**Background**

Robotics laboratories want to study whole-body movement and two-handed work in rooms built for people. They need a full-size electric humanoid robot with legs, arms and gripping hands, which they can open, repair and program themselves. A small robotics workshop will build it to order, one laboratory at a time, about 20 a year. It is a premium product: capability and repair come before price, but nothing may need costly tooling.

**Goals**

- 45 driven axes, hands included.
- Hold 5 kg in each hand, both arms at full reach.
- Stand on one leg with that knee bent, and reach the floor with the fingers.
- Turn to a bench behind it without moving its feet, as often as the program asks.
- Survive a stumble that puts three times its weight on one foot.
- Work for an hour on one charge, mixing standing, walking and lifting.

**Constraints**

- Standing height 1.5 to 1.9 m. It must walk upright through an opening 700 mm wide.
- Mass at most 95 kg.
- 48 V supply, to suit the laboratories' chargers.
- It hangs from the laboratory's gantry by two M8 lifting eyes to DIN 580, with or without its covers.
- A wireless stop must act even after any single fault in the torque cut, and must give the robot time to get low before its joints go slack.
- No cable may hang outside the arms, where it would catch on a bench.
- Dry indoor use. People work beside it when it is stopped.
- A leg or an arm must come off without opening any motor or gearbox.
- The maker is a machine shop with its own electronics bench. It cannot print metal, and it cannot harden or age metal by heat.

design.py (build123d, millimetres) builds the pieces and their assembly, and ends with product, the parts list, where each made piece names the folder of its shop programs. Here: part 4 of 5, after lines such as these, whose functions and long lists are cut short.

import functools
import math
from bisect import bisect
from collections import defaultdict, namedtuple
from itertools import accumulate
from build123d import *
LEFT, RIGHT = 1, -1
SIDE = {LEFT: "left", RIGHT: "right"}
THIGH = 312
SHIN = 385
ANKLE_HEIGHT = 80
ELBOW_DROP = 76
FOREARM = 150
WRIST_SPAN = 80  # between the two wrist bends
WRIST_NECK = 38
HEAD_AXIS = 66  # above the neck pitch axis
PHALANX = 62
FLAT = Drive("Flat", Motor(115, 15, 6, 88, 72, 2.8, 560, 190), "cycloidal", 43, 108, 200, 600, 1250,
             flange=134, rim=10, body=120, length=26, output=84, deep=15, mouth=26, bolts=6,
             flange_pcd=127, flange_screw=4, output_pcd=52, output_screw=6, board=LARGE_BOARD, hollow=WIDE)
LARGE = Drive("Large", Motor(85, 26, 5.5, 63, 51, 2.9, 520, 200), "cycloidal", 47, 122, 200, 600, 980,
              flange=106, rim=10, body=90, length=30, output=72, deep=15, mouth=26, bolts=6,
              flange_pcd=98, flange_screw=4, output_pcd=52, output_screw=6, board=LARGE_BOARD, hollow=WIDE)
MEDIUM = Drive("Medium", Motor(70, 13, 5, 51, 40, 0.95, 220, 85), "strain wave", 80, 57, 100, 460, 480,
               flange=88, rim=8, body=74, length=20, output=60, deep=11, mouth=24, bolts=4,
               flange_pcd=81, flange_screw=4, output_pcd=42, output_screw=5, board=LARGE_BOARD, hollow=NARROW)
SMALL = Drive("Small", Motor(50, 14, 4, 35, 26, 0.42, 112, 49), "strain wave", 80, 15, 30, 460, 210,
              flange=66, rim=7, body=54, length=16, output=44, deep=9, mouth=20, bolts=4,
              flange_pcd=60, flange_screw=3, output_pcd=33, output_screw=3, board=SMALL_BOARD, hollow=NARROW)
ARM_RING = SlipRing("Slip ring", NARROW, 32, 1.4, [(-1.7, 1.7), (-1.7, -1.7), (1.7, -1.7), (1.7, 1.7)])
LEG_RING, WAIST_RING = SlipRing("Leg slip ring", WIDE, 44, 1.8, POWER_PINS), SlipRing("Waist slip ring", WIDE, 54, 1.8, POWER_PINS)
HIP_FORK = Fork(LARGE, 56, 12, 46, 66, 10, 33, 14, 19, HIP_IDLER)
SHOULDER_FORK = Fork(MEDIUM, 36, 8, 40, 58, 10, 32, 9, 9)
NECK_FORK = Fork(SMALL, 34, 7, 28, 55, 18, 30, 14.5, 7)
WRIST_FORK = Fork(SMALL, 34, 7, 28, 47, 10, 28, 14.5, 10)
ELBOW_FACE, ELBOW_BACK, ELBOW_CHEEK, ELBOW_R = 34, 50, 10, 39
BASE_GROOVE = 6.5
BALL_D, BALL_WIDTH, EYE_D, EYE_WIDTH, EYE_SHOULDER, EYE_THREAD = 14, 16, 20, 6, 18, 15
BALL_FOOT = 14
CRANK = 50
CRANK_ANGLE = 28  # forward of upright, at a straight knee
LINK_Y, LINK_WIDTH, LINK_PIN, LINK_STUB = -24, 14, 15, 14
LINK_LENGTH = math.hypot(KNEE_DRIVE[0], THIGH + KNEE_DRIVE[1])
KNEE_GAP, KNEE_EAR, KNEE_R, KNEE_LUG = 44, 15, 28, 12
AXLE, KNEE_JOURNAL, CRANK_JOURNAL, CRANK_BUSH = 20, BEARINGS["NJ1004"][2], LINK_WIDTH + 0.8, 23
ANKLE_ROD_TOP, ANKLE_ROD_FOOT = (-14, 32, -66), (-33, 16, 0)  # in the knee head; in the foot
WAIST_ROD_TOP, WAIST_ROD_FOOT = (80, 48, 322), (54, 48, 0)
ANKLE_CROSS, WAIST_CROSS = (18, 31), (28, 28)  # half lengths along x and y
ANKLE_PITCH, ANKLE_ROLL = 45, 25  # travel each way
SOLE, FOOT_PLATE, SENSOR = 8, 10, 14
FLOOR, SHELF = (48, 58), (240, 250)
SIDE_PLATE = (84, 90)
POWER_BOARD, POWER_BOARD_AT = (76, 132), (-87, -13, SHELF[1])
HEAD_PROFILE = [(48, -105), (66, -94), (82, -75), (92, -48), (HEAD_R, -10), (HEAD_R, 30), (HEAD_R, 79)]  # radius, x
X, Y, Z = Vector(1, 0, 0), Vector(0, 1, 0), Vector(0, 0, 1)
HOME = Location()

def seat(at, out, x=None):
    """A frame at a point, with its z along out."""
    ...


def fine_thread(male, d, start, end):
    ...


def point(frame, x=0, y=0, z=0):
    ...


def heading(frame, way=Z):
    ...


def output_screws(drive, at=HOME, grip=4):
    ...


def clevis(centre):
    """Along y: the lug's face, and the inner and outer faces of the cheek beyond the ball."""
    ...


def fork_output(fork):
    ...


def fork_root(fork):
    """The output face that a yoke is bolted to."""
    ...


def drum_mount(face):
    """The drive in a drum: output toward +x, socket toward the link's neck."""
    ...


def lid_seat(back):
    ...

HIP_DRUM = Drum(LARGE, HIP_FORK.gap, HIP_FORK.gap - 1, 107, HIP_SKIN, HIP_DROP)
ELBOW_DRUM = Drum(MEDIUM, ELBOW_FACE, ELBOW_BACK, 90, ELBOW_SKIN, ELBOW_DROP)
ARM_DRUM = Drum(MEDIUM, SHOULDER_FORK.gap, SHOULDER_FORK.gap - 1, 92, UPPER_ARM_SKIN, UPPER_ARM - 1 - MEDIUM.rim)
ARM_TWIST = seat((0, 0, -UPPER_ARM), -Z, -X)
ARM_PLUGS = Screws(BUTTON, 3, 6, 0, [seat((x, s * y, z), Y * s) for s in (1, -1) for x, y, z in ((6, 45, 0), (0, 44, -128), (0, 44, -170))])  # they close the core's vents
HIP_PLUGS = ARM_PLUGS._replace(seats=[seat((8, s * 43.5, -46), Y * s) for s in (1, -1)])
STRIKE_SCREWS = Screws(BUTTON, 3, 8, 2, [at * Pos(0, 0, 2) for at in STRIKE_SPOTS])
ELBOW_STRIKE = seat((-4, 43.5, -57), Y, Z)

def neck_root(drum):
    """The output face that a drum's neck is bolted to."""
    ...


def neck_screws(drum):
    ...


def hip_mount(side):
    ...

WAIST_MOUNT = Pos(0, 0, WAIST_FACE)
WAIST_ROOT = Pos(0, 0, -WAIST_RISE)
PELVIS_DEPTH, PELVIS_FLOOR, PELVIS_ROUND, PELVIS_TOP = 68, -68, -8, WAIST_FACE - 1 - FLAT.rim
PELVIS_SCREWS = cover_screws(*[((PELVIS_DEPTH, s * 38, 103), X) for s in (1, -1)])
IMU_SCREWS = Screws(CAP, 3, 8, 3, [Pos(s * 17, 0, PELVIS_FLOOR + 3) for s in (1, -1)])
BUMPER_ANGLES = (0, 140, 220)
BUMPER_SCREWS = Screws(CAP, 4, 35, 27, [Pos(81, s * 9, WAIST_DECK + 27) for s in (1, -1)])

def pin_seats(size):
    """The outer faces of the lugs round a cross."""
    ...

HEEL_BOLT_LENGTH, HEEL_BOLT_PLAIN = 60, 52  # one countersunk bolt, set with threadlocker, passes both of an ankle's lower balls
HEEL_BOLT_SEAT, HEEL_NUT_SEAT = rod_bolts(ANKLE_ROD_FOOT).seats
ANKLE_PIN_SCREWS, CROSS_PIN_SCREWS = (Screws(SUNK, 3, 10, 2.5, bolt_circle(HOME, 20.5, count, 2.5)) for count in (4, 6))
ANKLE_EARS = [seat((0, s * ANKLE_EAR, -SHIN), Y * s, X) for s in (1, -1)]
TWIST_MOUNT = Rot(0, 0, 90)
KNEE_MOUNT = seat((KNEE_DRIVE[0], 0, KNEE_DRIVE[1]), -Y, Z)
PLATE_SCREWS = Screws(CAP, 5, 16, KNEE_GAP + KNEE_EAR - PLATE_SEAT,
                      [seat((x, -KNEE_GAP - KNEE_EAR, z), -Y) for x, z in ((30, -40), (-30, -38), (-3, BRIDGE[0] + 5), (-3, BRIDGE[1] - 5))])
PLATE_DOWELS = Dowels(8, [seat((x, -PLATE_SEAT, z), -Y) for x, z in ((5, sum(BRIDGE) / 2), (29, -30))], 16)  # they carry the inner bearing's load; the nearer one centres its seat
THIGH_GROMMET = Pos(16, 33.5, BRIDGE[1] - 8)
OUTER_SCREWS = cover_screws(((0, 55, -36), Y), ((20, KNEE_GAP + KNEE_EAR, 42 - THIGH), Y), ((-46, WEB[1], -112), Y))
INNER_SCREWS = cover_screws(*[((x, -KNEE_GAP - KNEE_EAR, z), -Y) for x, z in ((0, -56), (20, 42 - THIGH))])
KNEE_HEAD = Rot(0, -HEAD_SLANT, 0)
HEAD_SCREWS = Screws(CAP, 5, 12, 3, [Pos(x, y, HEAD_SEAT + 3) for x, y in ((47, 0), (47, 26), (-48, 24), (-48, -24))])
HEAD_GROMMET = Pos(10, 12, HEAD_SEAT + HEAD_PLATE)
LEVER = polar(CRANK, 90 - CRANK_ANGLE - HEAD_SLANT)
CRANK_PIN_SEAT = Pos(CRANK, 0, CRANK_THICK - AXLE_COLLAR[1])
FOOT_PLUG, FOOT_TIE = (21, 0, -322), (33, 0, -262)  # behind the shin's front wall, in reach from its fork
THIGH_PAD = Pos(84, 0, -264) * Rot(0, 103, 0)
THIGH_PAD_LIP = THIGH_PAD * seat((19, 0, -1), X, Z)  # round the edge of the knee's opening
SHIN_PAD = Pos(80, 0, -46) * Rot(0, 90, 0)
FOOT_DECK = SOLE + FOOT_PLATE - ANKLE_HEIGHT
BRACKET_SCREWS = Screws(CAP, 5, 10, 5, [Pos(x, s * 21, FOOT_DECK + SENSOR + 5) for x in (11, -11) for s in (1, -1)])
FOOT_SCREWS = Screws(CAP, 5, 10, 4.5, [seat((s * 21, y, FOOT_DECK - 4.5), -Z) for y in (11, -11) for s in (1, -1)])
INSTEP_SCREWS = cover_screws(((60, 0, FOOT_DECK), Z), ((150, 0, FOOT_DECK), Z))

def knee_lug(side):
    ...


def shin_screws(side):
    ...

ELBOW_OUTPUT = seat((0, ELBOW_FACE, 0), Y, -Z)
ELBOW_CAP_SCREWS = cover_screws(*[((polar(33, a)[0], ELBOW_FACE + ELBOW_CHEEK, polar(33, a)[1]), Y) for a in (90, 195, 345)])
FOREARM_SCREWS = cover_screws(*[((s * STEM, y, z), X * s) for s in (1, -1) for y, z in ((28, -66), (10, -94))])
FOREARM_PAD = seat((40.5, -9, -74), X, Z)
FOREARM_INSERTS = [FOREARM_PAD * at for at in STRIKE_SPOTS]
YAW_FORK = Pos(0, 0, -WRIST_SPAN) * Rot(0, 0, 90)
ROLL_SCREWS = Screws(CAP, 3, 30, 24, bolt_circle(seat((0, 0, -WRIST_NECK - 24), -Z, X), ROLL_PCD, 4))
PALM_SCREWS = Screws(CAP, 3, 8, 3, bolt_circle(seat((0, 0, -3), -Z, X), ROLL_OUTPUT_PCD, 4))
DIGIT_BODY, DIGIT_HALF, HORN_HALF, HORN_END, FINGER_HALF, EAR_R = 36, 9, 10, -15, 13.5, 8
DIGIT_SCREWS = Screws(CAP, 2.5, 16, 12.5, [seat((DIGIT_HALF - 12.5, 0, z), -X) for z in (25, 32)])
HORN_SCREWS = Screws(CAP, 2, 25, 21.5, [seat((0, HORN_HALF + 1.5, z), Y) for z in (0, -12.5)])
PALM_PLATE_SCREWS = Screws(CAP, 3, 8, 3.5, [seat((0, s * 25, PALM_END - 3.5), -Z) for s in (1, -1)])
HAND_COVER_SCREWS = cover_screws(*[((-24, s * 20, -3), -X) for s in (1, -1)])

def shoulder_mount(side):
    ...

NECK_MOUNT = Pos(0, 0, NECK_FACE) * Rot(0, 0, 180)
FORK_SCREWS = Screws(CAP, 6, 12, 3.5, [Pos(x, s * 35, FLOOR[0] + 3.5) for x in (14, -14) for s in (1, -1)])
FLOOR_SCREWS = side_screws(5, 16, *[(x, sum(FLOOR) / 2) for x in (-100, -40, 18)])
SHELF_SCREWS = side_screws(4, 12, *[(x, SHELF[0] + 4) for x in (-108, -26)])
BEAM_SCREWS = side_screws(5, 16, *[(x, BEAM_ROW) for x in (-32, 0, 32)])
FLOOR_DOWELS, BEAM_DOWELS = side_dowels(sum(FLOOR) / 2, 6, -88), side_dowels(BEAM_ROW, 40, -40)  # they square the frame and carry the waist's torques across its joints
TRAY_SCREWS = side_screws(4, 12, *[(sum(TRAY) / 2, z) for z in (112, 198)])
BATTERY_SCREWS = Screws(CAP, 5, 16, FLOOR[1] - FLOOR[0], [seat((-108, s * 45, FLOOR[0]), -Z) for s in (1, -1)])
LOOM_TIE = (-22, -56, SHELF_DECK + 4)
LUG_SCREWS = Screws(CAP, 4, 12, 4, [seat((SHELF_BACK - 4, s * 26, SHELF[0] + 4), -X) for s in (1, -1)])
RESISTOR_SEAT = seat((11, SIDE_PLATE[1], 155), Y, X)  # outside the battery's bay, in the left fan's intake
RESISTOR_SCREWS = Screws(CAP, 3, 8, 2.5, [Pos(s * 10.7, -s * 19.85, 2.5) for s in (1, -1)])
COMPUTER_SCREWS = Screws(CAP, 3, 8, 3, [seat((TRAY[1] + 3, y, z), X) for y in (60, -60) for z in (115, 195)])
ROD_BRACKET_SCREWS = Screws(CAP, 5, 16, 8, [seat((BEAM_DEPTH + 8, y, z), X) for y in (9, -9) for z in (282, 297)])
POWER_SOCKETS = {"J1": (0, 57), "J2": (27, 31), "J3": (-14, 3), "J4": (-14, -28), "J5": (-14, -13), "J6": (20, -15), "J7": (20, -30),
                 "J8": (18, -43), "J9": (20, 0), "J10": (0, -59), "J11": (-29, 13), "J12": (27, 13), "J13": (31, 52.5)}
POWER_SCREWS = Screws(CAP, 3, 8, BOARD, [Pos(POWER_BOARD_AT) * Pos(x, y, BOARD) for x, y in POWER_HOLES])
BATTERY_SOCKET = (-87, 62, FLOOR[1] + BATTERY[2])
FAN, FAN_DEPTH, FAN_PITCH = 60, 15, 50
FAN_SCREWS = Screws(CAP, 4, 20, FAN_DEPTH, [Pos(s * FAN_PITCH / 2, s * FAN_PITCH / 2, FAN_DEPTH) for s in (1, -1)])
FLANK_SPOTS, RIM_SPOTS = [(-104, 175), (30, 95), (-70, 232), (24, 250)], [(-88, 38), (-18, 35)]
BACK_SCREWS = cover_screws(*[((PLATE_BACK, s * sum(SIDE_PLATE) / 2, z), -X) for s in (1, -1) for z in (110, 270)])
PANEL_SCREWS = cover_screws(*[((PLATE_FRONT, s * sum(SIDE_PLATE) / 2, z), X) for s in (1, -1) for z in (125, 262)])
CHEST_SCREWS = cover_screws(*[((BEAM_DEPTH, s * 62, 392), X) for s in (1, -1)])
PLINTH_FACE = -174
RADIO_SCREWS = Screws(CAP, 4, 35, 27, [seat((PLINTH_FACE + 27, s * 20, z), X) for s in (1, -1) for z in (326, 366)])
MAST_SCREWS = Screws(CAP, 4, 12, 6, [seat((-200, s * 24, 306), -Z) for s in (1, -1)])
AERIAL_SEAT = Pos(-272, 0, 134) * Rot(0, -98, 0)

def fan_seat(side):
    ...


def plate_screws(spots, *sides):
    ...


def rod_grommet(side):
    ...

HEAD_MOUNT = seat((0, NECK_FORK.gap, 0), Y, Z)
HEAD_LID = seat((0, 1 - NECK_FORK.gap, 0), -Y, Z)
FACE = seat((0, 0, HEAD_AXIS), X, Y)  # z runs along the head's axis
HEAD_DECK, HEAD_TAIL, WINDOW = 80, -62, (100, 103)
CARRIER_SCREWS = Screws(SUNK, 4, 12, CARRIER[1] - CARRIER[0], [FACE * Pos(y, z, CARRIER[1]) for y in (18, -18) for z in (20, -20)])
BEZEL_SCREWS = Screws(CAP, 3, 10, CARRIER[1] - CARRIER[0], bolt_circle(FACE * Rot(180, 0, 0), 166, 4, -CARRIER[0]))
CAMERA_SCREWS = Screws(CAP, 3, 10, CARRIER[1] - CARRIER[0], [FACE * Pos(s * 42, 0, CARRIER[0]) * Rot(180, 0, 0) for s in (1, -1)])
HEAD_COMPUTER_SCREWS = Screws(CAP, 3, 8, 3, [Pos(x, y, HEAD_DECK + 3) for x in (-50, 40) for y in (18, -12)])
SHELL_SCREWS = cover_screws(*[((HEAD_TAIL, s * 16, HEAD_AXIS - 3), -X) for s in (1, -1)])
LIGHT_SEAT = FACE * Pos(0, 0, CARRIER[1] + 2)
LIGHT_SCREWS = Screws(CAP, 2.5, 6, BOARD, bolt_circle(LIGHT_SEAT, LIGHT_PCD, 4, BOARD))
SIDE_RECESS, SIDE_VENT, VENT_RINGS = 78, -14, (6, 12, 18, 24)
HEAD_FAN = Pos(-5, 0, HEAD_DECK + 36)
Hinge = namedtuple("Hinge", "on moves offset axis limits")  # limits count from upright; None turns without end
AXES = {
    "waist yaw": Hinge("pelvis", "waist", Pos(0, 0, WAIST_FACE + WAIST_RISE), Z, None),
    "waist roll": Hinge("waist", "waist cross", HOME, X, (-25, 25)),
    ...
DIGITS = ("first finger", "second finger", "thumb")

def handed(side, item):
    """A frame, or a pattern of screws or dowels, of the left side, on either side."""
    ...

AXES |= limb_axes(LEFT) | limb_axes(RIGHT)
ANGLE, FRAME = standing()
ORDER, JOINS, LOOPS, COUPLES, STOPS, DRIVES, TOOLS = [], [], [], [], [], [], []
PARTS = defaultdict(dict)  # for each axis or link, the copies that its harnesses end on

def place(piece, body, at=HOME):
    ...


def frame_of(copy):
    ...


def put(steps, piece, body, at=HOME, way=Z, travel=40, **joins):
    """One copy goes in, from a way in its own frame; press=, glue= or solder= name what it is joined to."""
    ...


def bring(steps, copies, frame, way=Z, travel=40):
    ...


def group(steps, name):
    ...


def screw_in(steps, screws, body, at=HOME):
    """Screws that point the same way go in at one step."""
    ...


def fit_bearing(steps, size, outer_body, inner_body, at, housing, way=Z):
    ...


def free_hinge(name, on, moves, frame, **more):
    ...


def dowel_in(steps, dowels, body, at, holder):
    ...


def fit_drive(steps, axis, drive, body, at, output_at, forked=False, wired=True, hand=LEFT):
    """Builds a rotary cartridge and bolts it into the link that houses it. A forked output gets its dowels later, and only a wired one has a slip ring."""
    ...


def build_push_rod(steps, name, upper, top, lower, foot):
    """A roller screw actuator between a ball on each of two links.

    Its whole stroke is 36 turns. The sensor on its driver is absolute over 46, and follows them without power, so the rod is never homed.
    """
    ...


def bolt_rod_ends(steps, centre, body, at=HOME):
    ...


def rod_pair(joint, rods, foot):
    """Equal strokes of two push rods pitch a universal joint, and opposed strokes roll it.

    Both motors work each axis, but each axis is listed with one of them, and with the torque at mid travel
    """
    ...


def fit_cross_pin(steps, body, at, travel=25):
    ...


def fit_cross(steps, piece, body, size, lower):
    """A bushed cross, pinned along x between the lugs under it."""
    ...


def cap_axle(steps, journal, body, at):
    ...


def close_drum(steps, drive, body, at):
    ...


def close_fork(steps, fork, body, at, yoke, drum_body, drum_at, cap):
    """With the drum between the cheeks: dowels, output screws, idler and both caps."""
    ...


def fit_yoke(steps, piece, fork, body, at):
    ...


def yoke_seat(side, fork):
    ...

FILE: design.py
def build_pelvis():
    put(ORDER, "Pelvis frame", "pelvis")
    put(ORDER, "Inertial unit", "pelvis", travel=200)
    screw_in(ORDER, IMU_SCREWS, "pelvis")
    for s, side in SIDE.items():
        fit_drive(ORDER, f"{side} hip pitch", FLAT, "pelvis", hip_mount(s), yoke_seat(s, HIP_FORK) * fork_root(HIP_FORK))
    fit_drive(ORDER, "waist yaw", FLAT, "pelvis", WAIST_MOUNT, WAIST_ROOT)
    for turn in (HOME, Rot(0, 0, 180)):
        put(ORDER, "Pelvis cover", "pelvis", turn, X, 100)
        screw_in(ORDER, PELVIS_SCREWS, "pelvis", turn)
    put(ORDER, "Waist base", "waist")
    screw_in(ORDER, output_screws(FLAT, WAIST_ROOT), "waist")
    put(ORDER, "Waist ring", "waist", travel=80)
    fit_cross(ORDER, "Waist cross", "waist cross", WAIST_CROSS, "waist")
    put(ORDER, "Waist fork", "torso")
    for at in pin_seats(WAIST_CROSS)[2:]:
        fit_cross_pin(ORDER, "torso", at, 32)
    for angle in BUMPER_ANGLES:
        put(ORDER, "Waist bumper" if angle else "Waist guard", "waist", Rot(0, 0, angle))
        screw_in(ORDER, BUMPER_SCREWS, "waist", Rot(0, 0, angle))


def build_shank(steps, s, side):
    shin, foot, unit = f"{side} shin", f"{side} foot", group(steps, f"{side} shank")
    head = put(unit, f"{side.title()} knee head", shin, KNEE_HEAD)
    PARTS[shin]["grommet"] = put(unit, "Large grommet", shin, KNEE_HEAD * handed(s, HEAD_GROMMET), press=head)
    rods = [f"{side} ankle rod {k}" for k in "AB"]
    for rod, y in zip(rods, (1, -1)):
        mirrored = lambda p: (p[0], y * p[1], p[2])
        bring(unit, [build_push_rod(unit, rod, shin, point(KNEE_HEAD, *mirrored(ANKLE_ROD_TOP)), foot, mirrored(ANKLE_ROD_FOOT))], FRAME[shin] * KNEE_HEAD, -Z, 80)
    PARTS[shin]["rods"] = bolt_rod_ends(unit, ANKLE_ROD_TOP, shin, KNEE_HEAD)
    unit.append({"put": [tube := place("Shin", shin)], "path": [heading(FRAME[shin], move) for move in (Vector(-8, 0, -16), Vector(-56, 0, -400))]})
    screw_in(unit, handed(s, HEAD_SCREWS), shin, KNEE_HEAD)
    boot = group(unit, foot)
    plate = put(boot, "Foot plate", foot)
    PARTS[foot]["sensor"] = put(boot, "Foot force sensor", foot)
    screw_in(boot, FOOT_SCREWS, foot)
    put(boot, "Sole", foot, Pos(0, 0, -ANKLE_HEIGHT), -Z, glue=plate)
    put(boot, "Instep cover", foot)
    screw_in(boot, INSTEP_SCREWS, foot)
    bench = group(boot, f"{side} ankle bracket")
    bracket = put(bench, "Ankle bracket", foot)
    put(bench, "Heel nut", foot, HEEL_NUT_SEAT, press=bracket)
    bring(boot, [f"@{side} ankle bracket"], FRAME[foot])
    screw_in(boot, BRACKET_SCREWS, foot)
    cross = fit_cross(boot, "Ankle cross", f"{side} ankle cross", ANKLE_CROSS, foot)
    for axis, end, other in (("pitch", -ANKLE_PITCH, tube), ("roll", -ANKLE_ROLL, bracket), ("roll", ANKLE_ROLL, bracket)):
        STOPS.append({"joint": (joint := f"{side} ankle {axis}"), "at": round(end - ANGLE[joint], 2), "between": [cross, other]})
    unit.append({"put": [f"@{foot}"], "path": [heading(FRAME[foot], X * 15), heading(FRAME[shin], Vector(100, 0, -25))]})
    for ear in ANKLE_EARS:
        put(unit, "Ankle pin", shin, ear)
        screw_in(unit, ANKLE_PIN_SCREWS, shin, ear)
    put(unit, "Fitted countersunk bolt M6x60", foot, HEEL_BOLT_SEAT, travel=HEEL_BOLT_LENGTH + 15)
    guard = put(unit, f"{side.title()} shin guard", shin, HOME, Vector(1, s * 2, 0).normalized(), 120)
    screw_in(unit, shin_screws(s), shin)
    put(unit, f"{side.title()} calf cover", shin, HOME, -Y * s, 60)
    screw_in(unit, shin_screws(-s), shin)
    put(unit, "Shin pad", shin, SHIN_PAD, glue=guard)
    PARTS[shin]["tube"] = tube
    return head


def build_leg(s, side):
    thigh, shin, link, yoke = (f"{side} {body}" for body in ("thigh", "shin", "hip link", "hip yoke"))
    leg, knee = group(ORDER, f"{side} leg"), ANGLE[f"{side} knee"]
    frame = put(leg, f"{side.title()} thigh frame", thigh)
    fit_drive(leg, f"{side} thigh twist", LARGE, thigh, handed(s, TWIST_MOUNT), neck_root(HIP_DRUM), hand=s)

    # crank, link and the shin's lever make a parallelogram
    mount, crank, rod = handed(s, KNEE_MOUNT), f"{side} crank", f"{side} knee link"
    swing = [round(end - knee, 2) for end in AXES[f"{side} knee"].limits]
    AXES[f"{side} knee crank"] = Hinge(thigh, crank, mount, -Z * s, None)
    free_hinge(f"{side} knee crank", thigh, crank, FRAME[thigh] * mount * Rot(0, 0, -s * (CRANK_ANGLE + knee)), axis=heading(FRAME[thigh], Y), range=swing)
    upper, lower = Vector(point(FRAME[crank], CRANK, 0, -LINK_Y)), Vector(point(FRAME[shin] * KNEE_HEAD, LEVER[0], s * LINK_Y, LEVER[1]))
    free_hinge(f"{side} crank pin", crank, rod, seat(upper, heading(FRAME[thigh], -Y), lower - upper), range=swing)
    LOOPS.append({"between": [rod, shin], "at": list(lower), "axis": heading(FRAME[thigh], Y)})
    fit_drive(leg, f"{side} knee crank", FLAT, thigh, mount, HOME, wired=False, hand=s)
    put(leg, "Knee crank", crank, travel=70)
    screw_in(leg, output_screws(FLAT), crank)
    put(leg, "Crank pin", crank, CRANK_PIN_SEAT, travel=50)
    unit = group(leg, rod)
    bar = put(unit, "Knee link", rod)
    for piece, x in (("Crank bush", 0), ("Knee link bush", LINK_LENGTH)):
        put(unit, piece, rod, Pos(x, 0, -6), press=bar)
    bring(leg, [f"@{rod}"], FRAME[crank], Z, 50)
    cap_axle(leg, CRANK_JOURNAL, crank, CRANK_PIN_SEAT)
    head = build_shank(leg, s, side)
    bring(leg, [f"@{side} shank"], FRAME[shin], -Z, 120)
    put(leg, "Lever pin", shin, KNEE_HEAD * seat((LEVER[0], s * (2.5 - KNEE_GAP), LEVER[1]), -Y * s), travel=50, press=head)
    dowel_in(leg, handed(s, PLATE_DOWELS), thigh, HOME, frame)
    plate = put(leg, f"{side.title()} thigh plate", thigh, HOME, -Y * s)
    screw_in(leg, handed(s, PLATE_SCREWS), thigh)
    for y, ear in ((s, frame), (-s, plate)):
        axle = put(leg, "Knee axle", shin, KNEE_HEAD * knee_lug(y))
        JOINS.append([fit_bearing(leg, "NJ1004", thigh, shin, seat((0, y * (KNEE_GAP + 2), -THIGH), Y * y), ear), axle, "press"])
        cap_axle(leg, KNEE_JOURNAL, shin, KNEE_HEAD * knee_lug(y))
    PARTS[thigh]["grommet"] = split = place("Large grommet", thigh, handed(s, THIGH_GROMMET))
    leg.append({"put": [split], "path": [heading(FRAME[thigh], move) for move in (Z * 10, Y * (50 * s))]})
    JOINS.append([split, frame, "press"])
    cover = put(leg, f"{side.title()} outer thigh cover", thigh, HOME, Y * s, 140)
    screw_in(leg, handed(s, OUTER_SCREWS), thigh)
    put(leg, f"{side.title()} inner thigh cover", thigh, HOME, -Y * s, 60)
    screw_in(leg, handed(s, INNER_SCREWS), thigh)
    put(leg, "Thigh pad", thigh, THIGH_PAD, glue=cover)
    put(leg, "Thigh pad lip", thigh, THIGH_PAD_LIP, glue=cover)
    put(leg, "Hip link", link)
    screw_in(leg, neck_screws(HIP_DRUM), link)
    screw_in(leg, HIP_PLUGS, link)
    at = yoke_seat(s, HIP_FORK)
    fit_drive(leg, f"{side} hip roll", LARGE, link, drum_mount(HIP_DRUM.face), at * fork_output(HIP_FORK), forked=True)
    close_drum(leg, LARGE, link, lid_seat(HIP_DRUM.back))
    fork = fit_yoke(ORDER, "Hip yoke", HIP_FORK, yoke, at)
    bring(ORDER, [f"@{side} leg"], frame_of(fork), -Z, 130)
    close_fork(ORDER, HIP_FORK, yoke, at, fork, link, HOME, "Hip cap")

def build_torso():
    bench = group(ORDER, "torso floor")
    floor = put(bench, "Torso floor", "torso")
    for s in SIDE:
        dowel_in(bench, handed(s, FLOOR_DOWELS), "torso", HOME, floor)
    bring(ORDER, ["@torso floor"], FRAME["torso"])
    screw_in(ORDER, FORK_SCREWS, "torso")
    put(ORDER, "Trunk grommet", "torso", Pos(0, 0, FLOOR[1]), press=floor)
    put(ORDER, "Torso side plate", "torso", HOME, Y)
    put(ORDER, "Torso side plate", "torso", Pos(0, -sum(SIDE_PLATE), 0), -Y)
    screw_in(ORDER, FLOOR_SCREWS, "torso")
    for piece, screws, way in (("Computer tray", TRAY_SCREWS, X), ("Control computer", COMPUTER_SCREWS, X), ("Shelf", SHELF_SCREWS, Z), ("Battery", BATTERY_SCREWS, -X)):
        put(ORDER, piece, "torso", HOME, way, 130)
        screw_in(ORDER, screws, "torso")
    screw_in(ORDER, LUG_SCREWS, "torso")
    put(ORDER, "Brake resistor", "torso", RESISTOR_SEAT, travel=60)
    screw_in(ORDER, RESISTOR_SCREWS, "torso", RESISTOR_SEAT)
    put(ORDER, "Power board", "torso", Pos(POWER_BOARD_AT), travel=60)
    screw_in(ORDER, POWER_SCREWS, "torso")
    beam = put(ORDER, "Shoulder beam", "torso")
    for s in SIDE:
        dowel_in(ORDER, handed(s, BEAM_DOWELS), "torso", HOME, beam)
    screw_in(ORDER, BEAM_SCREWS, "torso")
    bracket = put(ORDER, "Rod bracket", "torso", HOME, X)
    screw_in(ORDER, ROD_BRACKET_SCREWS, "torso")
    for s, side in SIDE.items():
        mirrored = lambda p: (p[0], s * p[1], p[2])
        PARTS[f"{side} waist rod"]["grommet"] = put(ORDER, "Small grommet", "torso", rod_grommet(s), press=bracket)
        rod = build_push_rod(ORDER, f"{side} waist rod", "torso", mirrored(WAIST_ROD_TOP), "waist", mirrored(WAIST_ROD_FOOT))
        bring(ORDER, [rod], FRAME["waist"], X, 70)
        fit_drive(ORDER, f"{side} shoulder pitch", MEDIUM, "torso", shoulder_mount(s), yoke_seat(s, SHOULDER_FORK) * fork_root(SHOULDER_FORK))
        put(ORDER, "Fan", "torso", fan_seat(s))
        screw_in(ORDER, FAN_SCREWS, "torso", fan_seat(s))
    bolt_rod_ends(ORDER, WAIST_ROD_TOP, "torso")
    bolt_rod_ends(ORDER, WAIST_ROD_FOOT, "waist")
    fit_drive(ORDER, "neck yaw", SMALL, "torso", NECK_MOUNT, NECK_YOKE * fork_root(NECK_FORK))
    back = group(ORDER, "back")
    put(back, "Back cover", "torso")
    put(back, "Stop radio", "torso", HOME, -X)
    screw_in(back, RADIO_SCREWS, "torso")
    mast = put(back, "Aerial mast", "torso", HOME, -X, 90)
    screw_in(back, MAST_SCREWS, "torso")
    put(back, "Aerial", "torso", AERIAL_SEAT, glue=mast)
    bring(ORDER, ["@back"], FRAME["torso"], -X, 180)
    screw_in(ORDER, BACK_SCREWS, "torso")
    for piece, screws in (("Chest cover", CHEST_SCREWS), ("Chest panel", PANEL_SCREWS)):
        put(ORDER, piece, "torso", HOME, X, 130)
        screw_in(ORDER, screws, "torso")
    for s, side in SIDE.items():
        for piece, spots in (("torso rim", RIM_SPOTS), ("flank cover", FLANK_SPOTS)):
            put(ORDER, f"{side.title()} {piece}", "torso", HOME, Y * s, 140)
            screw_in(ORDER, plate_screws(spots, s), "torso")
    put(ORDER, "Neck collar", "torso", glue="Shoulder beam-1")


NECK_YOKE = seat((0, 0, 0), -Z, Y)


def build_head():
    yoke, core = fit_yoke(ORDER, "Neck yoke", NECK_FORK, "neck", NECK_YOKE), group(ORDER, "head core")
    put(core, "Head frame", "head")
    fit_drive(core, "neck pitch", SMALL, "head", HEAD_MOUNT, NECK_YOKE * fork_output(NECK_FORK), forked=True)
    put(core, "Head computer", "head")
    screw_in(core, HEAD_COMPUTER_SCREWS, "head")
    PARTS["head"]["fan"] = put(core, "Fan", "head", HEAD_FAN)
    screw_in(core, FAN_SCREWS, "head", HEAD_FAN)
    close_drum(core, SMALL, "head", HEAD_LID)
    bring(ORDER, ["@head core"], FRAME["neck"], Z, 80)
    close_fork(ORDER, NECK_FORK, "neck", NECK_YOKE, yoke, "head", Rot(0, 0, 90), "Neck cap")
    face = group(ORDER, "face")
    put(face, "Camera carrier", "head")
    put(face, "Stereo camera", "head", HOME, X)
    screw_in(face, CAMERA_SCREWS, "head")
    put(face, "Light board", "head", LIGHT_SEAT)
    screw_in(face, LIGHT_SCREWS, "head")
    bring(ORDER, ["@face"], FRAME["head"], X)
    screw_in(ORDER, CARRIER_SCREWS, "head")
    ring = put(ORDER, "Light ring", "head", FACE)
    put(ORDER, "Face window", "head", FACE * Pos(0, 0, WINDOW[0]), glue=ring)
    put(ORDER, "Bezel", "head", FACE)
    screw_in(ORDER, BEZEL_SCREWS, "head")
    skull = put(ORDER, "Head shell", "head", HOME, -X, 170)
    screw_in(ORDER, SHELL_SCREWS, "head")
    for s in SIDE:
        put(ORDER, "Head side panel", "head", seat((0, s * SIDE_RECESS, HEAD_AXIS), Y * s, X), glue=skull)
    put(ORDER, "Head crown panel", "head", glue=skull)
    put(ORDER, "Head rear panel", "head", seat((HEAD_PROFILE[0][1], 0, HEAD_AXIS), -X), glue=skull)


def build_gripper(steps, s, side):
    """Each digit is built aside as a module, and screwed to the palm by its first actuator."""
    palm = f"{side} palm"
    block = put(steps, f"{side.title()} palm", palm, HOME, -Z)
    screw_in(steps, PALM_SCREWS, palm)
    PARTS[palm]["camera"] = put(steps, "Palm camera", palm, seat((5, -s * 24, -31), X, Z), glue=block)
    for digit in DIGITS:
        chain = [("thumb swivel", f"{side.title()} thumb link")] * (digit == "thumb") + [(f"{digit} knuckle", "Phalanx"), (f"{digit} tip", "Fingertip")]
        unit = group(steps, f"{side} {digit}")
        for axis, piece in chain:
            hinge, parts = AXES[f"{side} {axis}"], PARTS[f"{side} {axis}"]
            parts["case"], parts["horn"] = place("Digit actuator case", hinge.on, hinge.offset), place("Digit actuator horn", hinge.moves)
            bring(unit, [parts["case"], parts["horn"]], frame_of(parts["case"]), -X)
            if hinge.on != palm:
                screw_in(unit, DIGIT_SCREWS, hinge.on, hinge.offset)
            link = put(unit, piece, hinge.moves, HOME, -Z)
            screw_in(unit, handed(s if "swivel" in axis else LEFT, HORN_SCREWS), hinge.moves)
            DRIVES.append({"joint": f"{side} {axis}", "by": [parts["case"], parts["horn"]], "rated": 1.5, "peak": 3, "speed": 170})
        parts["pad"] = put(unit, "Tactile pad", hinge.moves, HOME, X, glue=link)
        root = AXES[f"{side} {chain[0][0]}"].offset
        bring(steps, [f"@{side} {digit}"], FRAME[palm] * root, -X, 50)
        screw_in(steps, DIGIT_SCREWS, palm, root)
    put(steps, f"{side.title()} palm plate", palm, HOME, X, 50)
    screw_in(steps, PALM_PLATE_SCREWS, palm)
    put(steps, "Hand cover", palm, HOME, -X)
    screw_in(steps, HAND_COVER_SCREWS, palm)
    TOOLS.append({"on": block, "at": point(FRAME[palm], 20, 0, -90), "payload_kg": 5})


ELBOW_LINK = seat((0, 0, -ELBOW_DROP), -Z, Y)
WRIST_DRUM = Rot(0, 0, 90)


def build_arm(s, side):
    yoke, upper, elbow, forearm, cross, drum = (f"{side} {body}" for body in ("shoulder yoke", "upper arm", "elbow link", "forearm", "wrist cross", "wrist drum"))
    arm, at = group(ORDER, f"{side} arm"), yoke_seat(s, SHOULDER_FORK)
    put(arm, "Upper arm", upper)
    screw_in(arm, ARM_PLUGS, upper)
    fit_drive(arm, f"{side} arm twist", MEDIUM, upper, ARM_TWIST, ELBOW_LINK * neck_root(ELBOW_DRUM))
    fit_drive(arm, f"{side} shoulder roll", MEDIUM, upper, drum_mount(ARM_DRUM.face), at * fork_output(SHOULDER_FORK), forked=True)
    close_drum(arm, MEDIUM, upper, lid_seat(ARM_DRUM.back))
    put(arm, "Elbow link", elbow, ELBOW_LINK)
    screw_in(arm, neck_screws(ELBOW_DRUM), elbow, ELBOW_LINK)
    fit_drive(arm, f"{side} elbow", MEDIUM, elbow, ELBOW_LINK * drum_mount(ELBOW_FACE), ELBOW_OUTPUT)
    close_drum(arm, MEDIUM, elbow, ELBOW_LINK * lid_seat(ELBOW_BACK))
    frame = put(arm, "Forearm frame", forearm, HOME, Y)
    screw_in(arm, output_screws(MEDIUM, ELBOW_OUTPUT), forearm)

    wrist = group(arm, f"{side} wrist")
    fork = put(wrist, "Wrist cross", cross)
    fit_drive(wrist, f"{side} wrist pitch", SMALL, cross, drum_mount(WRIST_FORK.gap), Pos(0, 0, -FOREARM) * fork_output(WRIST_FORK), forked=True)
    close_drum(wrist, SMALL, cross, lid_seat(WRIST_FORK.gap - 1))
    unit, roll = group(wrist, drum), PARTS[f"{side} wrist roll"]
    put(unit, "Wrist drum", drum, WRIST_DRUM)
    fit_drive(unit, f"{side} wrist yaw", SMALL, drum, WRIST_DRUM * drum_mount(WRIST_FORK.gap), YAW_FORK * fork_output(WRIST_FORK), forked=True)
    roll["case"], roll["output"] = place("Wrist roll actuator case", drum, WRIST_DRUM), place("Wrist roll actuator output", f"{side} palm")
    bring(unit, [roll["case"], roll["output"]], FRAME[drum], -Z)
    screw_in(unit, ROLL_SCREWS, drum, WRIST_DRUM)
    DRIVES.append({"joint": f"{side} wrist roll", "by": [roll["case"], roll["output"]], "rated": 8, "peak": 24, "speed": 460})
    close_drum(unit, SMALL, drum, WRIST_DRUM * lid_seat(WRIST_FORK.gap - 1))
    bring(wrist, [f"@{drum}"], FRAME[cross], -Z, 70)
    close_fork(wrist, WRIST_FORK, cross, YAW_FORK, fork, drum, WRIST_DRUM, "Wrist cap")
    bring(arm, [f"@{side} wrist"], FRAME[forearm], -Z, 70)
    close_fork(arm, WRIST_FORK, forearm, Pos(0, 0, -FOREARM), frame, cross, HOME, "Forearm cap")
    put(arm, "Elbow cap", forearm, HOME, Y)
    screw_in(arm, ELBOW_CAP_SCREWS, forearm)
    front = group(arm, f"{forearm} cover")
    cover = put(front, "Front forearm cover", forearm)
    for spot in FOREARM_INSERTS:
        put(front, "Insert M3", forearm, spot, press=cover)  # set hot
    bring(arm, [f"@{forearm} cover"], FRAME[forearm], X, 60)
    put(arm, "Rear forearm cover", forearm, HOME, -X, 60)
    screw_in(arm, FOREARM_SCREWS, forearm)
    put(arm, "Strike plate", forearm, FOREARM_PAD)
    screw_in(arm, STRIKE_SCREWS, forearm, FOREARM_PAD)
    put(arm, "Strike plate", elbow, ELBOW_LINK * ELBOW_STRIKE)
    screw_in(arm, STRIKE_SCREWS, elbow, ELBOW_LINK * ELBOW_STRIKE)
    build_gripper(arm, s, side)
    fork = fit_yoke(ORDER, "Shoulder yoke", SHOULDER_FORK, yoke, at)
    bring(ORDER, [f"@{side} arm"], frame_of(fork), -Z, 110)
    close_fork(ORDER, SHOULDER_FORK, yoke, at, fork, upper, HOME, "Shoulder cap")


build_pelvis()
build_torso()
rod_pair("waist", ["left waist rod", "right waist rod"], WAIST_ROD_FOOT)
build_head()
for limb in SIDE.items():
    build_leg(*limb)
    rod_pair(f"{limb[1]} ankle", [f"{limb[1]} ankle rod {k}" for k in "AB"], ANKLE_ROD_FOOT)
    build_arm(*limb)

# ================================================================ wiring
# Battery, 48 V, 45 A fuse, main switch -> keyed XT90 -> power board. Its rails, each behind a time-lag fuse:
#   logic, 48 V, 2 A: control computer, and the board's own 12 V converter for the stop radio and, behind 0.5 A, both torso fans
#   each leg, 48 V, 20 A on three AWG18 and three contacts a pole, CAN A and E: waist slip ring -> hip pitch -> hip roll -> thigh twist -> knee
#     the left one also feeds the waist yaw; a hip and a knee at rated torque and a third of their speed draw 17.5 A, and the fuse passes twice that for seconds
#     fused on a leg driver: each ankle rod, 6.3 A (5.5 A at rated force and full speed), and the foot sensor or the inertial unit, 0.5 A
#   each arm, 48 V, 6.3 A, CAN B and C: shoulder pitch -> roll -> twist -> elbow -> wrist pitch -> yaw -> roll
#     fused on the wrist yaw's driver, 1 A: seven digit actuators, three pads, palm camera
#   each waist rod, 48 V, 6.3 A, CAN D; neck, 48 V, 5 A, CAN F: neck yaw -> pitch -> head computer, which feeds the camera (5 V), its fan and the light (12 V)
# Above 56 V a chopper on the power board burns braking energy in the brake resistor, in pulses of 17 A, behind a 15 A time-lag fuse, on AWG16;
#   the computer cuts the drives if it stays on for 0.5 s, and the resistor's thermal cut-out backs that up. The controller shares each rail's current among its drives.
# A stop reaches the computer at once, which crouches; 1.5 s later the radio's two safety contacts each open one of two switches in series, ahead of every rail but the logic's.
#   The computer reads the rail behind each switch, and precharges and enables the drives only when it has seen both open.
# Each motor's phases and thermistor are soldered into its own driver, which reads its encoders and limits its current; the bus crosses each rotary joint through its slip ring.
# The buses are CAN FD at 5 Mbit/s, terminated at both ends; head computer and palm cameras send what they have found, not pictures.
HARNESSES = []
BUS = (("+48V", "red"), ("GND", "black"), ("CANH", "yellow"), ("CANL", "green"))
PINS, LEG_PINS = ([1], [2], [3], [4]), ([1, 2, 3], [5, 6, 7], [4], [8])  # of each net of the bus
Gauge = namedtuple("Gauge", "power signal jacket amps pins", defaults=[PINS])
TRUNK, LEG = Gauge(18, 26, "silicone", 6.5, LEG_PINS), Gauge(18, 26, "PTFE", 6.5, LEG_PINS)
ROD, SENSE = Gauge(20, 26, "silicone", 5.5), Gauge(26, 26, "silicone", 0.1)
ARM, WRIST, FINGER = Gauge(20, 26, "PTFE", 5), Gauge(22, 28, "PTFE", 3), Gauge(28, 30, "PTFE", 0.6)
MICRO_FIT_AMPS = 8.5  # Molex 43030 contacts on AWG18
CHANNELS = "ABCDEF"
TRUNK_BRANCH, TRUNK_DROP, WAIST_LOOP, WAIST_ROD_LOOP = 75, 175, 128, 110  # free lengths of the runs that aren't dressed
THIGH_RUN, KNEE_LOOP, SHIN_RUN, ANKLE_ROD_LOOP, SHIN_DROP, PLUG_TAIL, ANKLE_LOOP = 85, 135, 60, 105, 185, 60, 112
LOOM_RUNS = (110, 90)
CAN_CABLE = {"kind": "2x0.14 twisted pair flex cable, 120 ohm, PTFE", "d": 2}


def socket(board, ref="J1"):
    return {"board": PARTS[board]["board"] if board in PARTS else board, "ref": ref, "amps": MICRO_FIT_AMPS, "keyed": "label"}


def outlet(copy, by, at, out, row, **more):
    """Where wires leave a bought unit, in its own frame."""
    frame = frame_of(copy)
    return {"on": copy, "by": by, "at": point(frame, *at), "out": heading(frame, out), "row": heading(frame, row), "keyed": "label", **more}


def slip_ring(axis):
    """Its leads leave the rotor in rows of four."""
    ring, rotor = PARTS[axis]["ring"], PARTS[axis]["slip ring"]
    if ring is ARM_RING:
        return outlet(rotor, "lead", (0, 0, -ring.length), -Z, Y, pitch=1.8)
    leads = [(at.position.X, at.position.Y, -ring.length) for at in GridLocations(2.5, 2.5, 4 if ring is WAIST_RING else 2, 4)]
    return outlet(rotor, "lead", (0, 0, -ring.length), -Z, Y, pins={str(pin): at for pin, at in enumerate(way(rotor, *leads), 1)})


def way(copy, *points):
    return [point(frame_of(copy), *p) for p in points]


def bus(gauge, start="a", end="b", rail="", channel="", first=0):
    """Supply and CAN pair. rail and channel name them at the start, if they differ there; first: the pins that other wires take at the end."""
    sources = [f"{net}_{name}>" * bool(name) for (net, _), name in zip(BUS, (rail, "", channel, channel))]
    return [[source + net, f"{start}.{pin}", f"{end}.{first + pin}", f"AWG{gauge.power if k < 2 else gauge.signal} {colour} {gauge.jacket}", gauge.amps if k < 2 else 0.05]
            for k, (source, (net, colour)) in enumerate(zip(sources, BUS)) for pin in gauge.pins[k]]


def fused(gauge, rail, end, can=("a.3", "a.7")):
    """A load on one of the three fused outlets of a leg driver."""
    pin = {"A": 1, "SENSOR": 2, "B": 4}[rail]
    return [[net, start, *rest] for (net, _, *rest), start in zip(bus(gauge, end=end, rail=rail), (f"a.{pin}", f"a.{pin + 4}", *can))]


def fused_socket(axis):
    return {"board": PARTS[axis]["board"], "ref": "J2"}


def wires(size, amps, **colours):
    return [[net.replace("P", "+", net[0] == "P"), f"a.{pin}", f"b.{pin}", f"AWG{size} {colour} PTFE", amps] for pin, (net, colour) in enumerate(colours.items(), 1)]


def paired(conductors):
    """Wires and cables of a harness that flexes or carries several buses: there the two lines of each bus are a ready-made pair."""
    singles, pairs = list(conductors), []
    for net, start, end, _, amps in conductors:
        if "CANH" in net:
            ends = [at.split(".")[0] for at in (start, end)]
            lines = [w for w in singles if w[0] in (net, net.replace("CANH", "CANL")) and [at.split(".")[0] for at in w[1:3]] == ends]
            singles = [w for w in singles if w not in lines]
            pairs.append({**CAN_CABLE, "from": ends[0], "to": ends[1], "cores": [[w[0], *(at.split(".")[1] for at in w[1:3]), w[3].split()[1], amps] for w in lines]})
    return {"wires": singles, "cables": pairs}


def harness(name, after, a, points, b, conductors):
    """One run between two ends, bent by hand along its way. It is twisted if it carries data, the link's two lines side by side."""
    run = {"via": ["a", 0, *points, "b"], "dressed": True}
    if any(line in net for net, *_ in conductors for line in ("CAN", "USB")):
        run["cover"] = "twisted"
    HARNESSES.append({"name": name, "after": after, "ends": {"a": a, "b": b}, "runs": [run], "wires": conductors})


def coupled(after, first, second, copy, before, beyond, gauge, plug):
    """The leads of two slip rings meet in a plug pair under a cap, between the points before and those beyond; there the limb comes off."""
    halves = {first: way(copy, *before), second: way(copy, *reversed(beyond))}
    middle = (Vector(halves[first][-1]) + Vector(halves[second][-1])) / 2
    for axis, other in ((first, second), (second, first)):
        half = {"by": plug, "body": AXES[first].moves, "at": list(middle), "out": list((Vector(halves[axis][-1]) - middle).normalized()),
                "row": heading(frame_of(copy), Y), "mates": f"{other} leads.b", "after": after, "keyed": "label", **({"amps": MICRO_FIT_AMPS} if gauge is LEG else {})}
        harness(f"{axis} leads", PARTS[first]["fitted"] if axis == first and "yoke" in copy else after, slip_ring(axis), halves[axis], half, bus(gauge))


def rod_socket(rod):
    """The wires pass the barrel's grommet before their housing goes on."""
    return socket(rod) | {"after": PARTS[rod]["window"], "fitted_in_place": True}


def grommet(copy):
    return {"by": copy, "at": point(frame_of(copy), z=-3), "along": heading(frame_of(copy), -Z)}


def wire_yoke(yoke, fork, first, second, gauge, plug, after):
    floor, wall = fork.high - BASE_GROOVE + 3, fork.gap + fork.cheek / 2 + 3.1
    coupled(after, first, second, yoke, [(0, 0, fork.high + 7), (9, 0, floor), (wall, 0, floor)], [(wall, 0, 8), (fork.gap - 3, 0, 0)], gauge, plug)


def wire_torso():
    torso, last = "Torso floor-1", PARTS["neck yaw"]["fitted"]
    port = lambda ref: {"board": "Power board-1", "ref": ref, "keyed": "label"}
    over = lambda ref, z=292: (POWER_BOARD_AT[0] + POWER_SOCKETS[ref][0], POWER_BOARD_AT[1] + POWER_SOCKETS[ref][1], z)
    harness("battery lead", last, port("J1"), way(torso, over("J1", 322), (-87, 74, 322), (-87, 68, 290)), outlet("Battery-1", "XT90", BATTERY_SOCKET, Z, X),
            [["GND", "a.1", "b.1", "AWG10 black silicone", 40], ["BAT", "a.2", "b.2", "AWG10 red silicone", 40]])
    points = way(torso, over("J13", 288), (-54, 58, 286), (-52, 70, 266), (-18, 76, 260), (-9, 76, 246), (-10, 77, 214), (-14, 87, 206), (-10, 98, 204), (8, 98, 200))
    harness("brake lead", last, port("J13"), points, outlet("Brake resistor-1", "lead", (0, -25, 8), -Y, X, pitch=3),
            [["DUMP", "a.1", "b.1", "AWG16 white PTFE", 5], ["+48V_BRAKE", "a.2", "b.2", "AWG16 red PTFE", 5]])
    legs = {end: socket("Power board-1", ref) | {"fitted_in_place": True} for end, ref in (("a", "J2"), ("c", "J12"))}
    HARNESSES.append({"name": "leg trunk", "after": last, "ends": {**legs, "b": slip_ring("waist yaw")},
                      "holds": {"fork": {"at": way(torso, (-3, 8, 222))[0], "along": heading(frame_of(torso), -Z)}, "floor": grommet("Trunk grommet-1")},
                      **paired(bus(TRUNK, rail="LEG1", channel="A") + bus(TRUNK, "c", rail="LEG2", channel="E", first=8)),
                      "runs": [*([end, TRUNK_BRANCH, *way(torso, (-8, y, 254)), "fork"] for end, y in (("a", 14), ("c", 2))),
                               {"via": ["fork", TRUNK_DROP, *way(torso, (-3, 4, 160), (-2, 0, 100)), "floor"], "cover": "braid"},
                               ["floor", WAIST_LOOP, *way(torso, (0, 0, 0)), "b"]]})
    for s, ref, feeds, rod, fan in ((LEFT, "J3", ("LEFT", "B"), ("J6", "ROD1"), ("J9", "Fan-1")), (RIGHT, "J4", ("RIGHT", "C"), ("J7", "ROD2"), ("J10", "Fan-2"))):
        side = SIDE[s]
        harness(f"arm trunk, {side}", last, port(ref), way(torso, over(ref, 300), (-92, s * 46, 336), (-62, s * 76, 338)), socket(f"{side} shoulder pitch"), bus(ARM, "a", "b", *feeds))
        _, y, level = rod_grommet(s).position
        HARNESSES.append({
            "name": f"{side} waist rod lead", "after": last, "ends": {"a": socket("Power board-1", rod[0]), "b": rod_socket(f"{side} waist rod")}, "wires": bus(ROD, rail=rod[1], channel="D"),
            "holds": {"bracket": grommet(PARTS[f"{side} waist rod"]["grommet"])},
            "runs": [{"via": ["a", 0, *way(torso, over(rod[0], level + 6), (-30, y, level)), "bracket"], "cover": "twisted", "dressed": True},
                     {"via": ["bracket", WAIST_ROD_LOOP, *way(torso, (102, s * 12, 312), (108, s * 24, 288), (113, s * 40, 277)), "b"], "cover": "twisted"}]})
        points = way(torso, over(fan[0], 282), (-62, s * 74, 283), (-58, s * 84, 270), (-55, s * 95, 256), (-46, s * 96, 190))
        harness(f"fan lead, {side}", last, port(fan[0]), points, outlet(fan[1], "lead", (0, -s * FAN / 2, 6), -Y * s, X, pitch=1.2), wires(26, 0.17, P12V_FAN="red", GND="black"))
    harness("neck trunk", last, port("J5"), way(torso, over("J5", 310), (-75, -8, 358), (-30, 0, 370), (-19, 0, 390)), socket("neck yaw"), bus(WRIST, rail="NECK", channel="F"))
    channels = {"P48V_LOGIC": "red", **{f"CANH_{k}": "yellow" for k in CHANNELS}, "WARN": "orange", "CHARGE": "brown", "ENABLE": "violet",
                "GND": "black", **{f"CANL_{k}": "green" for k in CHANNELS}, "MID_SENSE": "white", "DRIVE_SENSE": "blue", "DUMP_SENSE": "grey"}
    HARNESSES.append({"name": "computer loom", "after": last, "ends": {"a": port("J8"), "b": outlet("Control computer-1", "Micro-Fit 2x10", (23, -36, 200), Z, Y)},
                      "holds": {"tie": {"tie": "Shelf-1", "at": way(torso, LOOM_TIE)[0], "along": heading(frame_of(torso), X)}},
                      "runs": [["a", LOOM_RUNS[0], *way(torso, over("J8", 290), (-56, -58, 296), (-50, -60, 272), (-40, -58, 256)), "tie",
                                LOOM_RUNS[1], *way(torso, (10, -46, 250), (23, -36, 232)), "b"]],
                      **paired(wires(26, 0.5, **channels))})
    harness("stop loom", last, port("J11"), way(torso, over("J11", 300), (-100, 14, 335), (-104, 12, 362), (-128, 2, 350), (-150, 0, 346)),
            outlet("Stop radio-1", "JST XH 5", (PLINTH_FACE, 0, 346), X, Y), wires(26, 0.17, P12V="red", GND="black", STOP1="orange", STOP2="white", WARN="blue"))
    HARNESSES.append({"name": "aerial lead", "ends": {"a": outlet("Stop radio-1", "SMA", (PLINTH_FACE - 40, -20, 324), -X, Y), "b": outlet("Aerial-1", "lead", (8, 0, 13), X, Y)},
                      "runs": [{"via": ["a", 0, *way(torso, (-243, -18, 308), (-241, -10, 270), (-241, -6, 205), (-262, -2, 176), (-284, 0, 160)), "b"], "dressed": True}],
                      "cables": [{"kind": "coax RG178", "d": 1.8, "from": "a", "to": "b"}]})


def wire_head():
    head, computer = "Head frame-1", "Head computer-1"
    wire_yoke("Neck yoke-1", NECK_FORK, "neck yaw", "neck pitch", WRIST, "Micro-Fit 1x4", "@head core")
    harness("head feed", computer, socket("neck pitch"), way(head, (0, -23, 25), (0, -23, 48), (0, -38, 62), (0, -58, 76), (0, -60, 90)),
            outlet(computer, "Micro-Fit 1x4", (0, -40, 93), -Y, X), bus(WRIST))
    harness("head fan lead", PARTS["head"]["fan"], outlet(computer, "JST GH 2", (-45, 0, 98), -X, Y), way(head, (-58, 0, 99), (-58, 0, 120)),
            outlet(PARTS["head"]["fan"], "lead", (-FAN / 2, 0, 6), -X, Y, pitch=1.2), wires(26, 0.17, P12V="red", GND="black"))
    harness("camera lead", "@face", outlet(computer, "JST GH 4", (35, -8, 98), X, Y), way(head, (55, -6, 100), (74, -5, 101), (85, -5, 95)),
            outlet("Stereo camera-1", "JST GH 4", (85, -5, HEAD_AXIS + 15), Z, Y), wires(28, 0.4, P5V="red", GND="black", USB_P="green", USB_N="white"))
    harness("light lead", "@face", {"board": "Light board-1", "ref": "J1"}, way(head, (79, 1, 111), (70, 4, 109), (52, 10, 101)),
            outlet(computer, "JST GH 2", (35, 12, 98), X, Y), wires(28, 0.16, P12V="red", GND="black"))


def wire_leg(s, side):
    n, shin, grommets = 1 + (s == RIGHT), PARTS[f"{side} shin"]["tube"], [PARTS[f"{side} {body}"]["grommet"] for body in ("thigh", "shin")]
    thigh = lambda *points: way(f"{side.title()} thigh frame-1", *[(x, s * y, z) for x, y, z in points])
    harness(f"{side} hip feed", PARTS["waist yaw"]["fitted"], socket("waist yaw", f"J{n}"), way("Pelvis frame-1", (s * 44, s, 47), (s * 52, s * 9, 24), (s * 44, s * 16, 2)),
            socket(f"{side} hip pitch"), bus(LEG) if s == LEFT else bus(LEG, rail="R", channel="R"))
    wire_yoke(f"Hip yoke-{n}", HIP_FORK, f"{side} hip pitch", f"{side} hip roll", LEG, "Micro-Fit 2x4", f"@{side} leg")
    harness(f"{side} hip link", PARTS[f"{side} hip roll"]["fitted"], socket(f"{side} hip roll"), way(f"Hip link-{n}", (-29, 0, -40), (-21, 0, -51), (-7, 0, -52), (0, 0, -63)),
            slip_ring(f"{side} thigh twist"), bus(LEG))
    harness(f"{side} thigh", PARTS[f"{side} knee crank"]["fitted"], socket(f"{side} thigh twist"), thigh((0, 38, -86), (8, 56, -91), (20, 69, -104), (22, 71, -122)),
            socket(f"{side} knee crank"), bus(LEG))
    splice = {"by": "splice", "body": f"{side} shin", "at": way(shin, (47, 0, -84))[0], "along": heading(frame_of(shin), -Z), "row": heading(frame_of(shin), Y)}
    down, sensor, knee = heading(frame_of(shin), Vector(-1, 0, -6).normalized()), PARTS[f"{side} foot"]["sensor"], {"after": grommets[0]}
    inline = lambda out, other: {"by": "Micro-Fit 2x2", "body": f"{side} shin", "at": way(shin, FOOT_PLUG)[0], "out": heading(frame_of(shin), out), "row": splice["row"],
                                 "mates": f"{side} {other}", "after": f"@{side} foot"}
    HARNESSES.append({  # made up whole, and laid on the knee head before the shin goes over it; foot and shank each come off at a plug
        "name": f"{side} shank", "after": PARTS[f"{side} shin"]["rods"],
        "ends": {"a": fused_socket(f"{side} knee crank") | knee, "fork": splice, "b": rod_socket(f"{side} ankle rod A"), "c": rod_socket(f"{side} ankle rod B"),
                 "d": inline(Z, "foot lead.a")},
        "holds": {"thigh": grommet(grommets[0]) | knee, "head": grommet(grommets[1]), "tie": {"tie": shin, "at": way(shin, FOOT_TIE)[0], "along": down, "after": shin}},
        "runs": [["a", THIGH_RUN, *thigh((22, 70, -206), (20, 62, -226), (17, 42, -228)), "thigh"], {"via": ["thigh", KNEE_LOOP, "head"], "cover": "red braid"},
                 ["head", SHIN_RUN, "fork"], ["fork", ANKLE_ROD_LOOP, *way(shin, (50, 8, -112), (52, 22, -122), (46, 31, -116)), "b"],
                 ["fork", ANKLE_ROD_LOOP, *way(shin, (50, -8, -112), (52, -22, -122), (46, -31, -116)), "c"],
                 ["fork", SHIN_DROP, *way(shin, (46, 0, -170)), "tie", PLUG_TAIL, "d"]],
        **paired([*fused(ROD, "A", "fork")[2:], *(wire for load in ((ROD, "A", "b"), (ROD, "B", "c"), (SENSE, "SENSOR", "d")) for wire in fused(*load, ("fork.3", "fork.4")))])})
    HARNESSES.append({"name": f"{side} foot lead", "after": f"@{side} ankle cross", "ends": {"a": inline(-Z, "shank.d"), "b": outlet(sensor, "lead", (0, 0, FOOT_DECK + SENSOR), Z, Y, pitch=1.2)},
                      "runs": [["a", ANKLE_LOOP, *way(shin, (0, 0, -SHIN)), "b"]], **paired(bus(SENSE))})

def wire_arm(s, side):
    n, axis = 1 + (s == RIGHT), lambda name: f"{side} {name}"
    roll, palm = PARTS[axis("wrist roll")], f"{side.title()} palm-1"
    wire_yoke(f"Shoulder yoke-{n}", SHOULDER_FORK, axis("shoulder pitch"), axis("shoulder roll"), ARM, "Nano-Fit 2x2", f"@{side} arm")
    harness(axis("upper arm"), PARTS[axis("shoulder roll")]["fitted"], socket(axis("shoulder roll")), way(f"Upper arm-{n}", (-23, 0, -35), (-19, 0, -48), (-20, 0, -80), (-33, 0, -132), (-35, 0, -147)),
            socket(axis("arm twist")) | {"after": PARTS[axis("arm twist")]["board"]}, bus(ARM))
    harness(axis("elbow link"), PARTS[axis("elbow")]["fitted"], socket(axis("elbow")), way(f"Elbow link-{n}", (-27, 0, -40), (-16, 0, -53), (-2, 0, -62), (0, 0, -76)), slip_ring(axis("arm twist")), bus(ARM))
    points = [(0, 32, 0), (0, 41, -11), (0, 41, -82), (7, 34, -86), (26, 33.5, -86), (27, 8, -83), (28, -2, -87), (36, -1, -95), (40.5, 0, -104)]
    coupled(f"@{side} wrist", axis("elbow"), axis("wrist pitch"), f"Forearm frame-{n}", points, [(40.5, 0, -142), (31, 0, -FOREARM)], WRIST, "Micro-Fit 1x4")
    points = way(f"Wrist cross-{n}", (-23, 0, -18), (-19, 2, -31), (-8, 10, -38), (0, 21, -38), (0, 40, -37), (0, 40, -72), (0, 31, -WRIST_SPAN))
    harness(axis("wrist cross"), f"@{side} wrist drum", socket(axis("wrist pitch")) | {"after": PARTS[axis("wrist pitch")]["fitted"], "fitted_in_place": True}, points, slip_ring(axis("wrist yaw")), bus(WRIST))
    harness(axis("wrist drum"), roll["case"], socket(axis("wrist yaw")), [], outlet(roll["case"], "lead", (-22.5, 0, -WRIST_NECK), Z, Y, pitch=2),
            [*bus(WRIST), ["+48V_HAND", "a.5", "b.5", "AWG26 orange PTFE", 1]])
    inlet = lambda name: outlet(PARTS[axis(name)]["case"], "JST SH 4", (0, 0, DIGIT_BODY), Z, Y)
    horn = lambda name: outlet(PARTS[axis(name)]["horn"], "lead", (0, 0, HORN_END), -Z, Y, pitch=1)
    for name, x, y, points, end in (("first finger", -1, 1, [(-8, 5, -10), (-13, 12, -11)], inlet("first finger knuckle")),
                                    ("second finger", -1, -1, [(-8, -5, -10), (-13, -12, -11)], inlet("second finger knuckle")),
                                    ("thumb", 1, 1, [(9, 2, -9), (18, -8, -9), (18, -19, -12), (15, -21, -19)], inlet("thumb swivel")),
                                    ("palm camera", 1, -1, [(9, -2.6, -9), (10, -20, -10), (10, -27, -16)], outlet(PARTS[axis("palm")]["camera"], "JST SH 4", (5, s * 3, 5), X, Z))):
        start = outlet(roll["output"], "lead", (2 * x, 2.6 * s * y, 0), -Z, Y, pitch=0.8)
        harness(axis(f"{name} feed"), f"@{side} thumb", start, way(palm, *[(u, s * v, w) for u, v, w in points]), end, bus(FINGER))
    harness(axis("thumb link"), PARTS[axis("thumb knuckle")]["case"], horn("thumb swivel"), way(f"{side.title()} thumb link-1", (0, -s, -24), (0, -s * 6.5, -35), (0, -s * 8, -53)), inlet("thumb knuckle"), bus(FINGER))
    for digit in DIGITS:
        tip = PARTS[axis(f"{digit} tip")]
        harness(axis(f"{digit} phalanx"), tip["case"], horn(f"{digit} knuckle"), [], inlet(f"{digit} tip"), bus(FINGER))
        harness(axis(f"{digit} pad"), tip["pad"], horn(f"{digit} tip"), [], outlet(tip["pad"], "JST SH 4", (0, 0, DIGIT_BODY - PHALANX), Z, Y), bus(FINGER))


harness("inertial unit", PARTS["waist yaw"]["fitted"], fused_socket("left hip pitch"), way("Pelvis frame-1", (-42, 16, -6), (-44, 8, -26), (-16, 0, -27), (0, 0, -32)),
        outlet("Inertial unit-1", "Micro-Fit 1x4", (0, 0, PELVIS_FLOOR + 14), Z, Y), fused(SENSE, "SENSOR", "b"))
wire_torso()
wire_head()
for limb in SIDE.items():
    wire_leg(*limb)
    wire_arm(*limb)

# ================================================================ materials, finishes and bought units
ALLOY, CASTING, STEEL, NYLON = "aluminium 7075-T6", "aluminium A356", "alloy steel 42CrMo4", "PA12"  # the steel as sold, at 30 HRC
BARE, GREY_METAL, BLACK = "aluminium", "#858886 anodised aluminium", "black anodised aluminium"
WHITE, PALE, LIGHT, GREY, DARK = "#eef0e6 paint", "#cfd1c8 paint", "#a9aca6 paint", "#6c706e paint", "#3b3e3c paint"
SLIP_RING = "capsule slip ring 12.4 x 32, twelve rings of 2 A joined as two circuits of 8 A and two for signals, with solder pins, leads and drive collar"
LEG_SLIP_RING = "capsule slip ring 22.4 x 44, two circuits of 20 A and two for signals, with solder pins, leads and drive collar"
WAIST_SLIP_RING = "capsule slip ring 22.4 x 54, four circuits of 20 A and four for signals, with solder pins, leads and drive collar"
KNEE_BEARING = "cylindrical roller bearing NJ1004, 20 x 42 x 12, 12 kN static"
HUB_GRAMS = 12
ROLLER_SCREW = "planetary roller screw 8 x 2, 8 kN dynamic, with cylindrical nut"
ROD_END_NAME = "high-misalignment rod end M6, male, bore 6, flanged ball ground to 16 js7 wide, 6 kN"
ROD_END_THREAD = {"male": True, "d": 6, "pitch": 1, "from": [0, 0, -EYE_SHOULDER], "to": [0, 0, -EYE_SHOULDER - EYE_THREAD]}
ROLL_ACTUATOR = "flat servo actuator 56 x 32, 48 V, strain wave 50:1, 8 N m, with driver, encoder, bus terminator and slip ring"
DIGIT_ACTUATOR = "brushless servo actuator 18 x 19 x 45, 48 V, 256:1, 1.5 N m, with driver, encoder and bus through its horn"


def made(folder, material, finish, **more):
    return {"folder": folder, "material": material, "finish": finish, **more}


def unit(name, material, finish, grams, **more):
    return {"bought": name, "material": material, "finish": finish, "grams": grams, **more}


def fitted_bolt(head, length, plain, grams):
    name = f"fitted {head} bolt M6 x {length}, class 12.9, ground shank 6 h8 x {plain}"
    return unit(name, "alloy steel", "blackened steel", grams, threads=[fine_thread(True, 6, -plain, -length)])


def clevis_faces(centre):
    """Both faces of each gap are finished in one set-up and gauged, so that the ball goes in and its cheek has little to bend."""
    x, _, z = centre
    return {"features": [{"at": [x + BALL_FOOT / 2 - 1, s * y, z], "place": 0.015} for s in (1, -1) for y in clevis(centre)[:2]]}
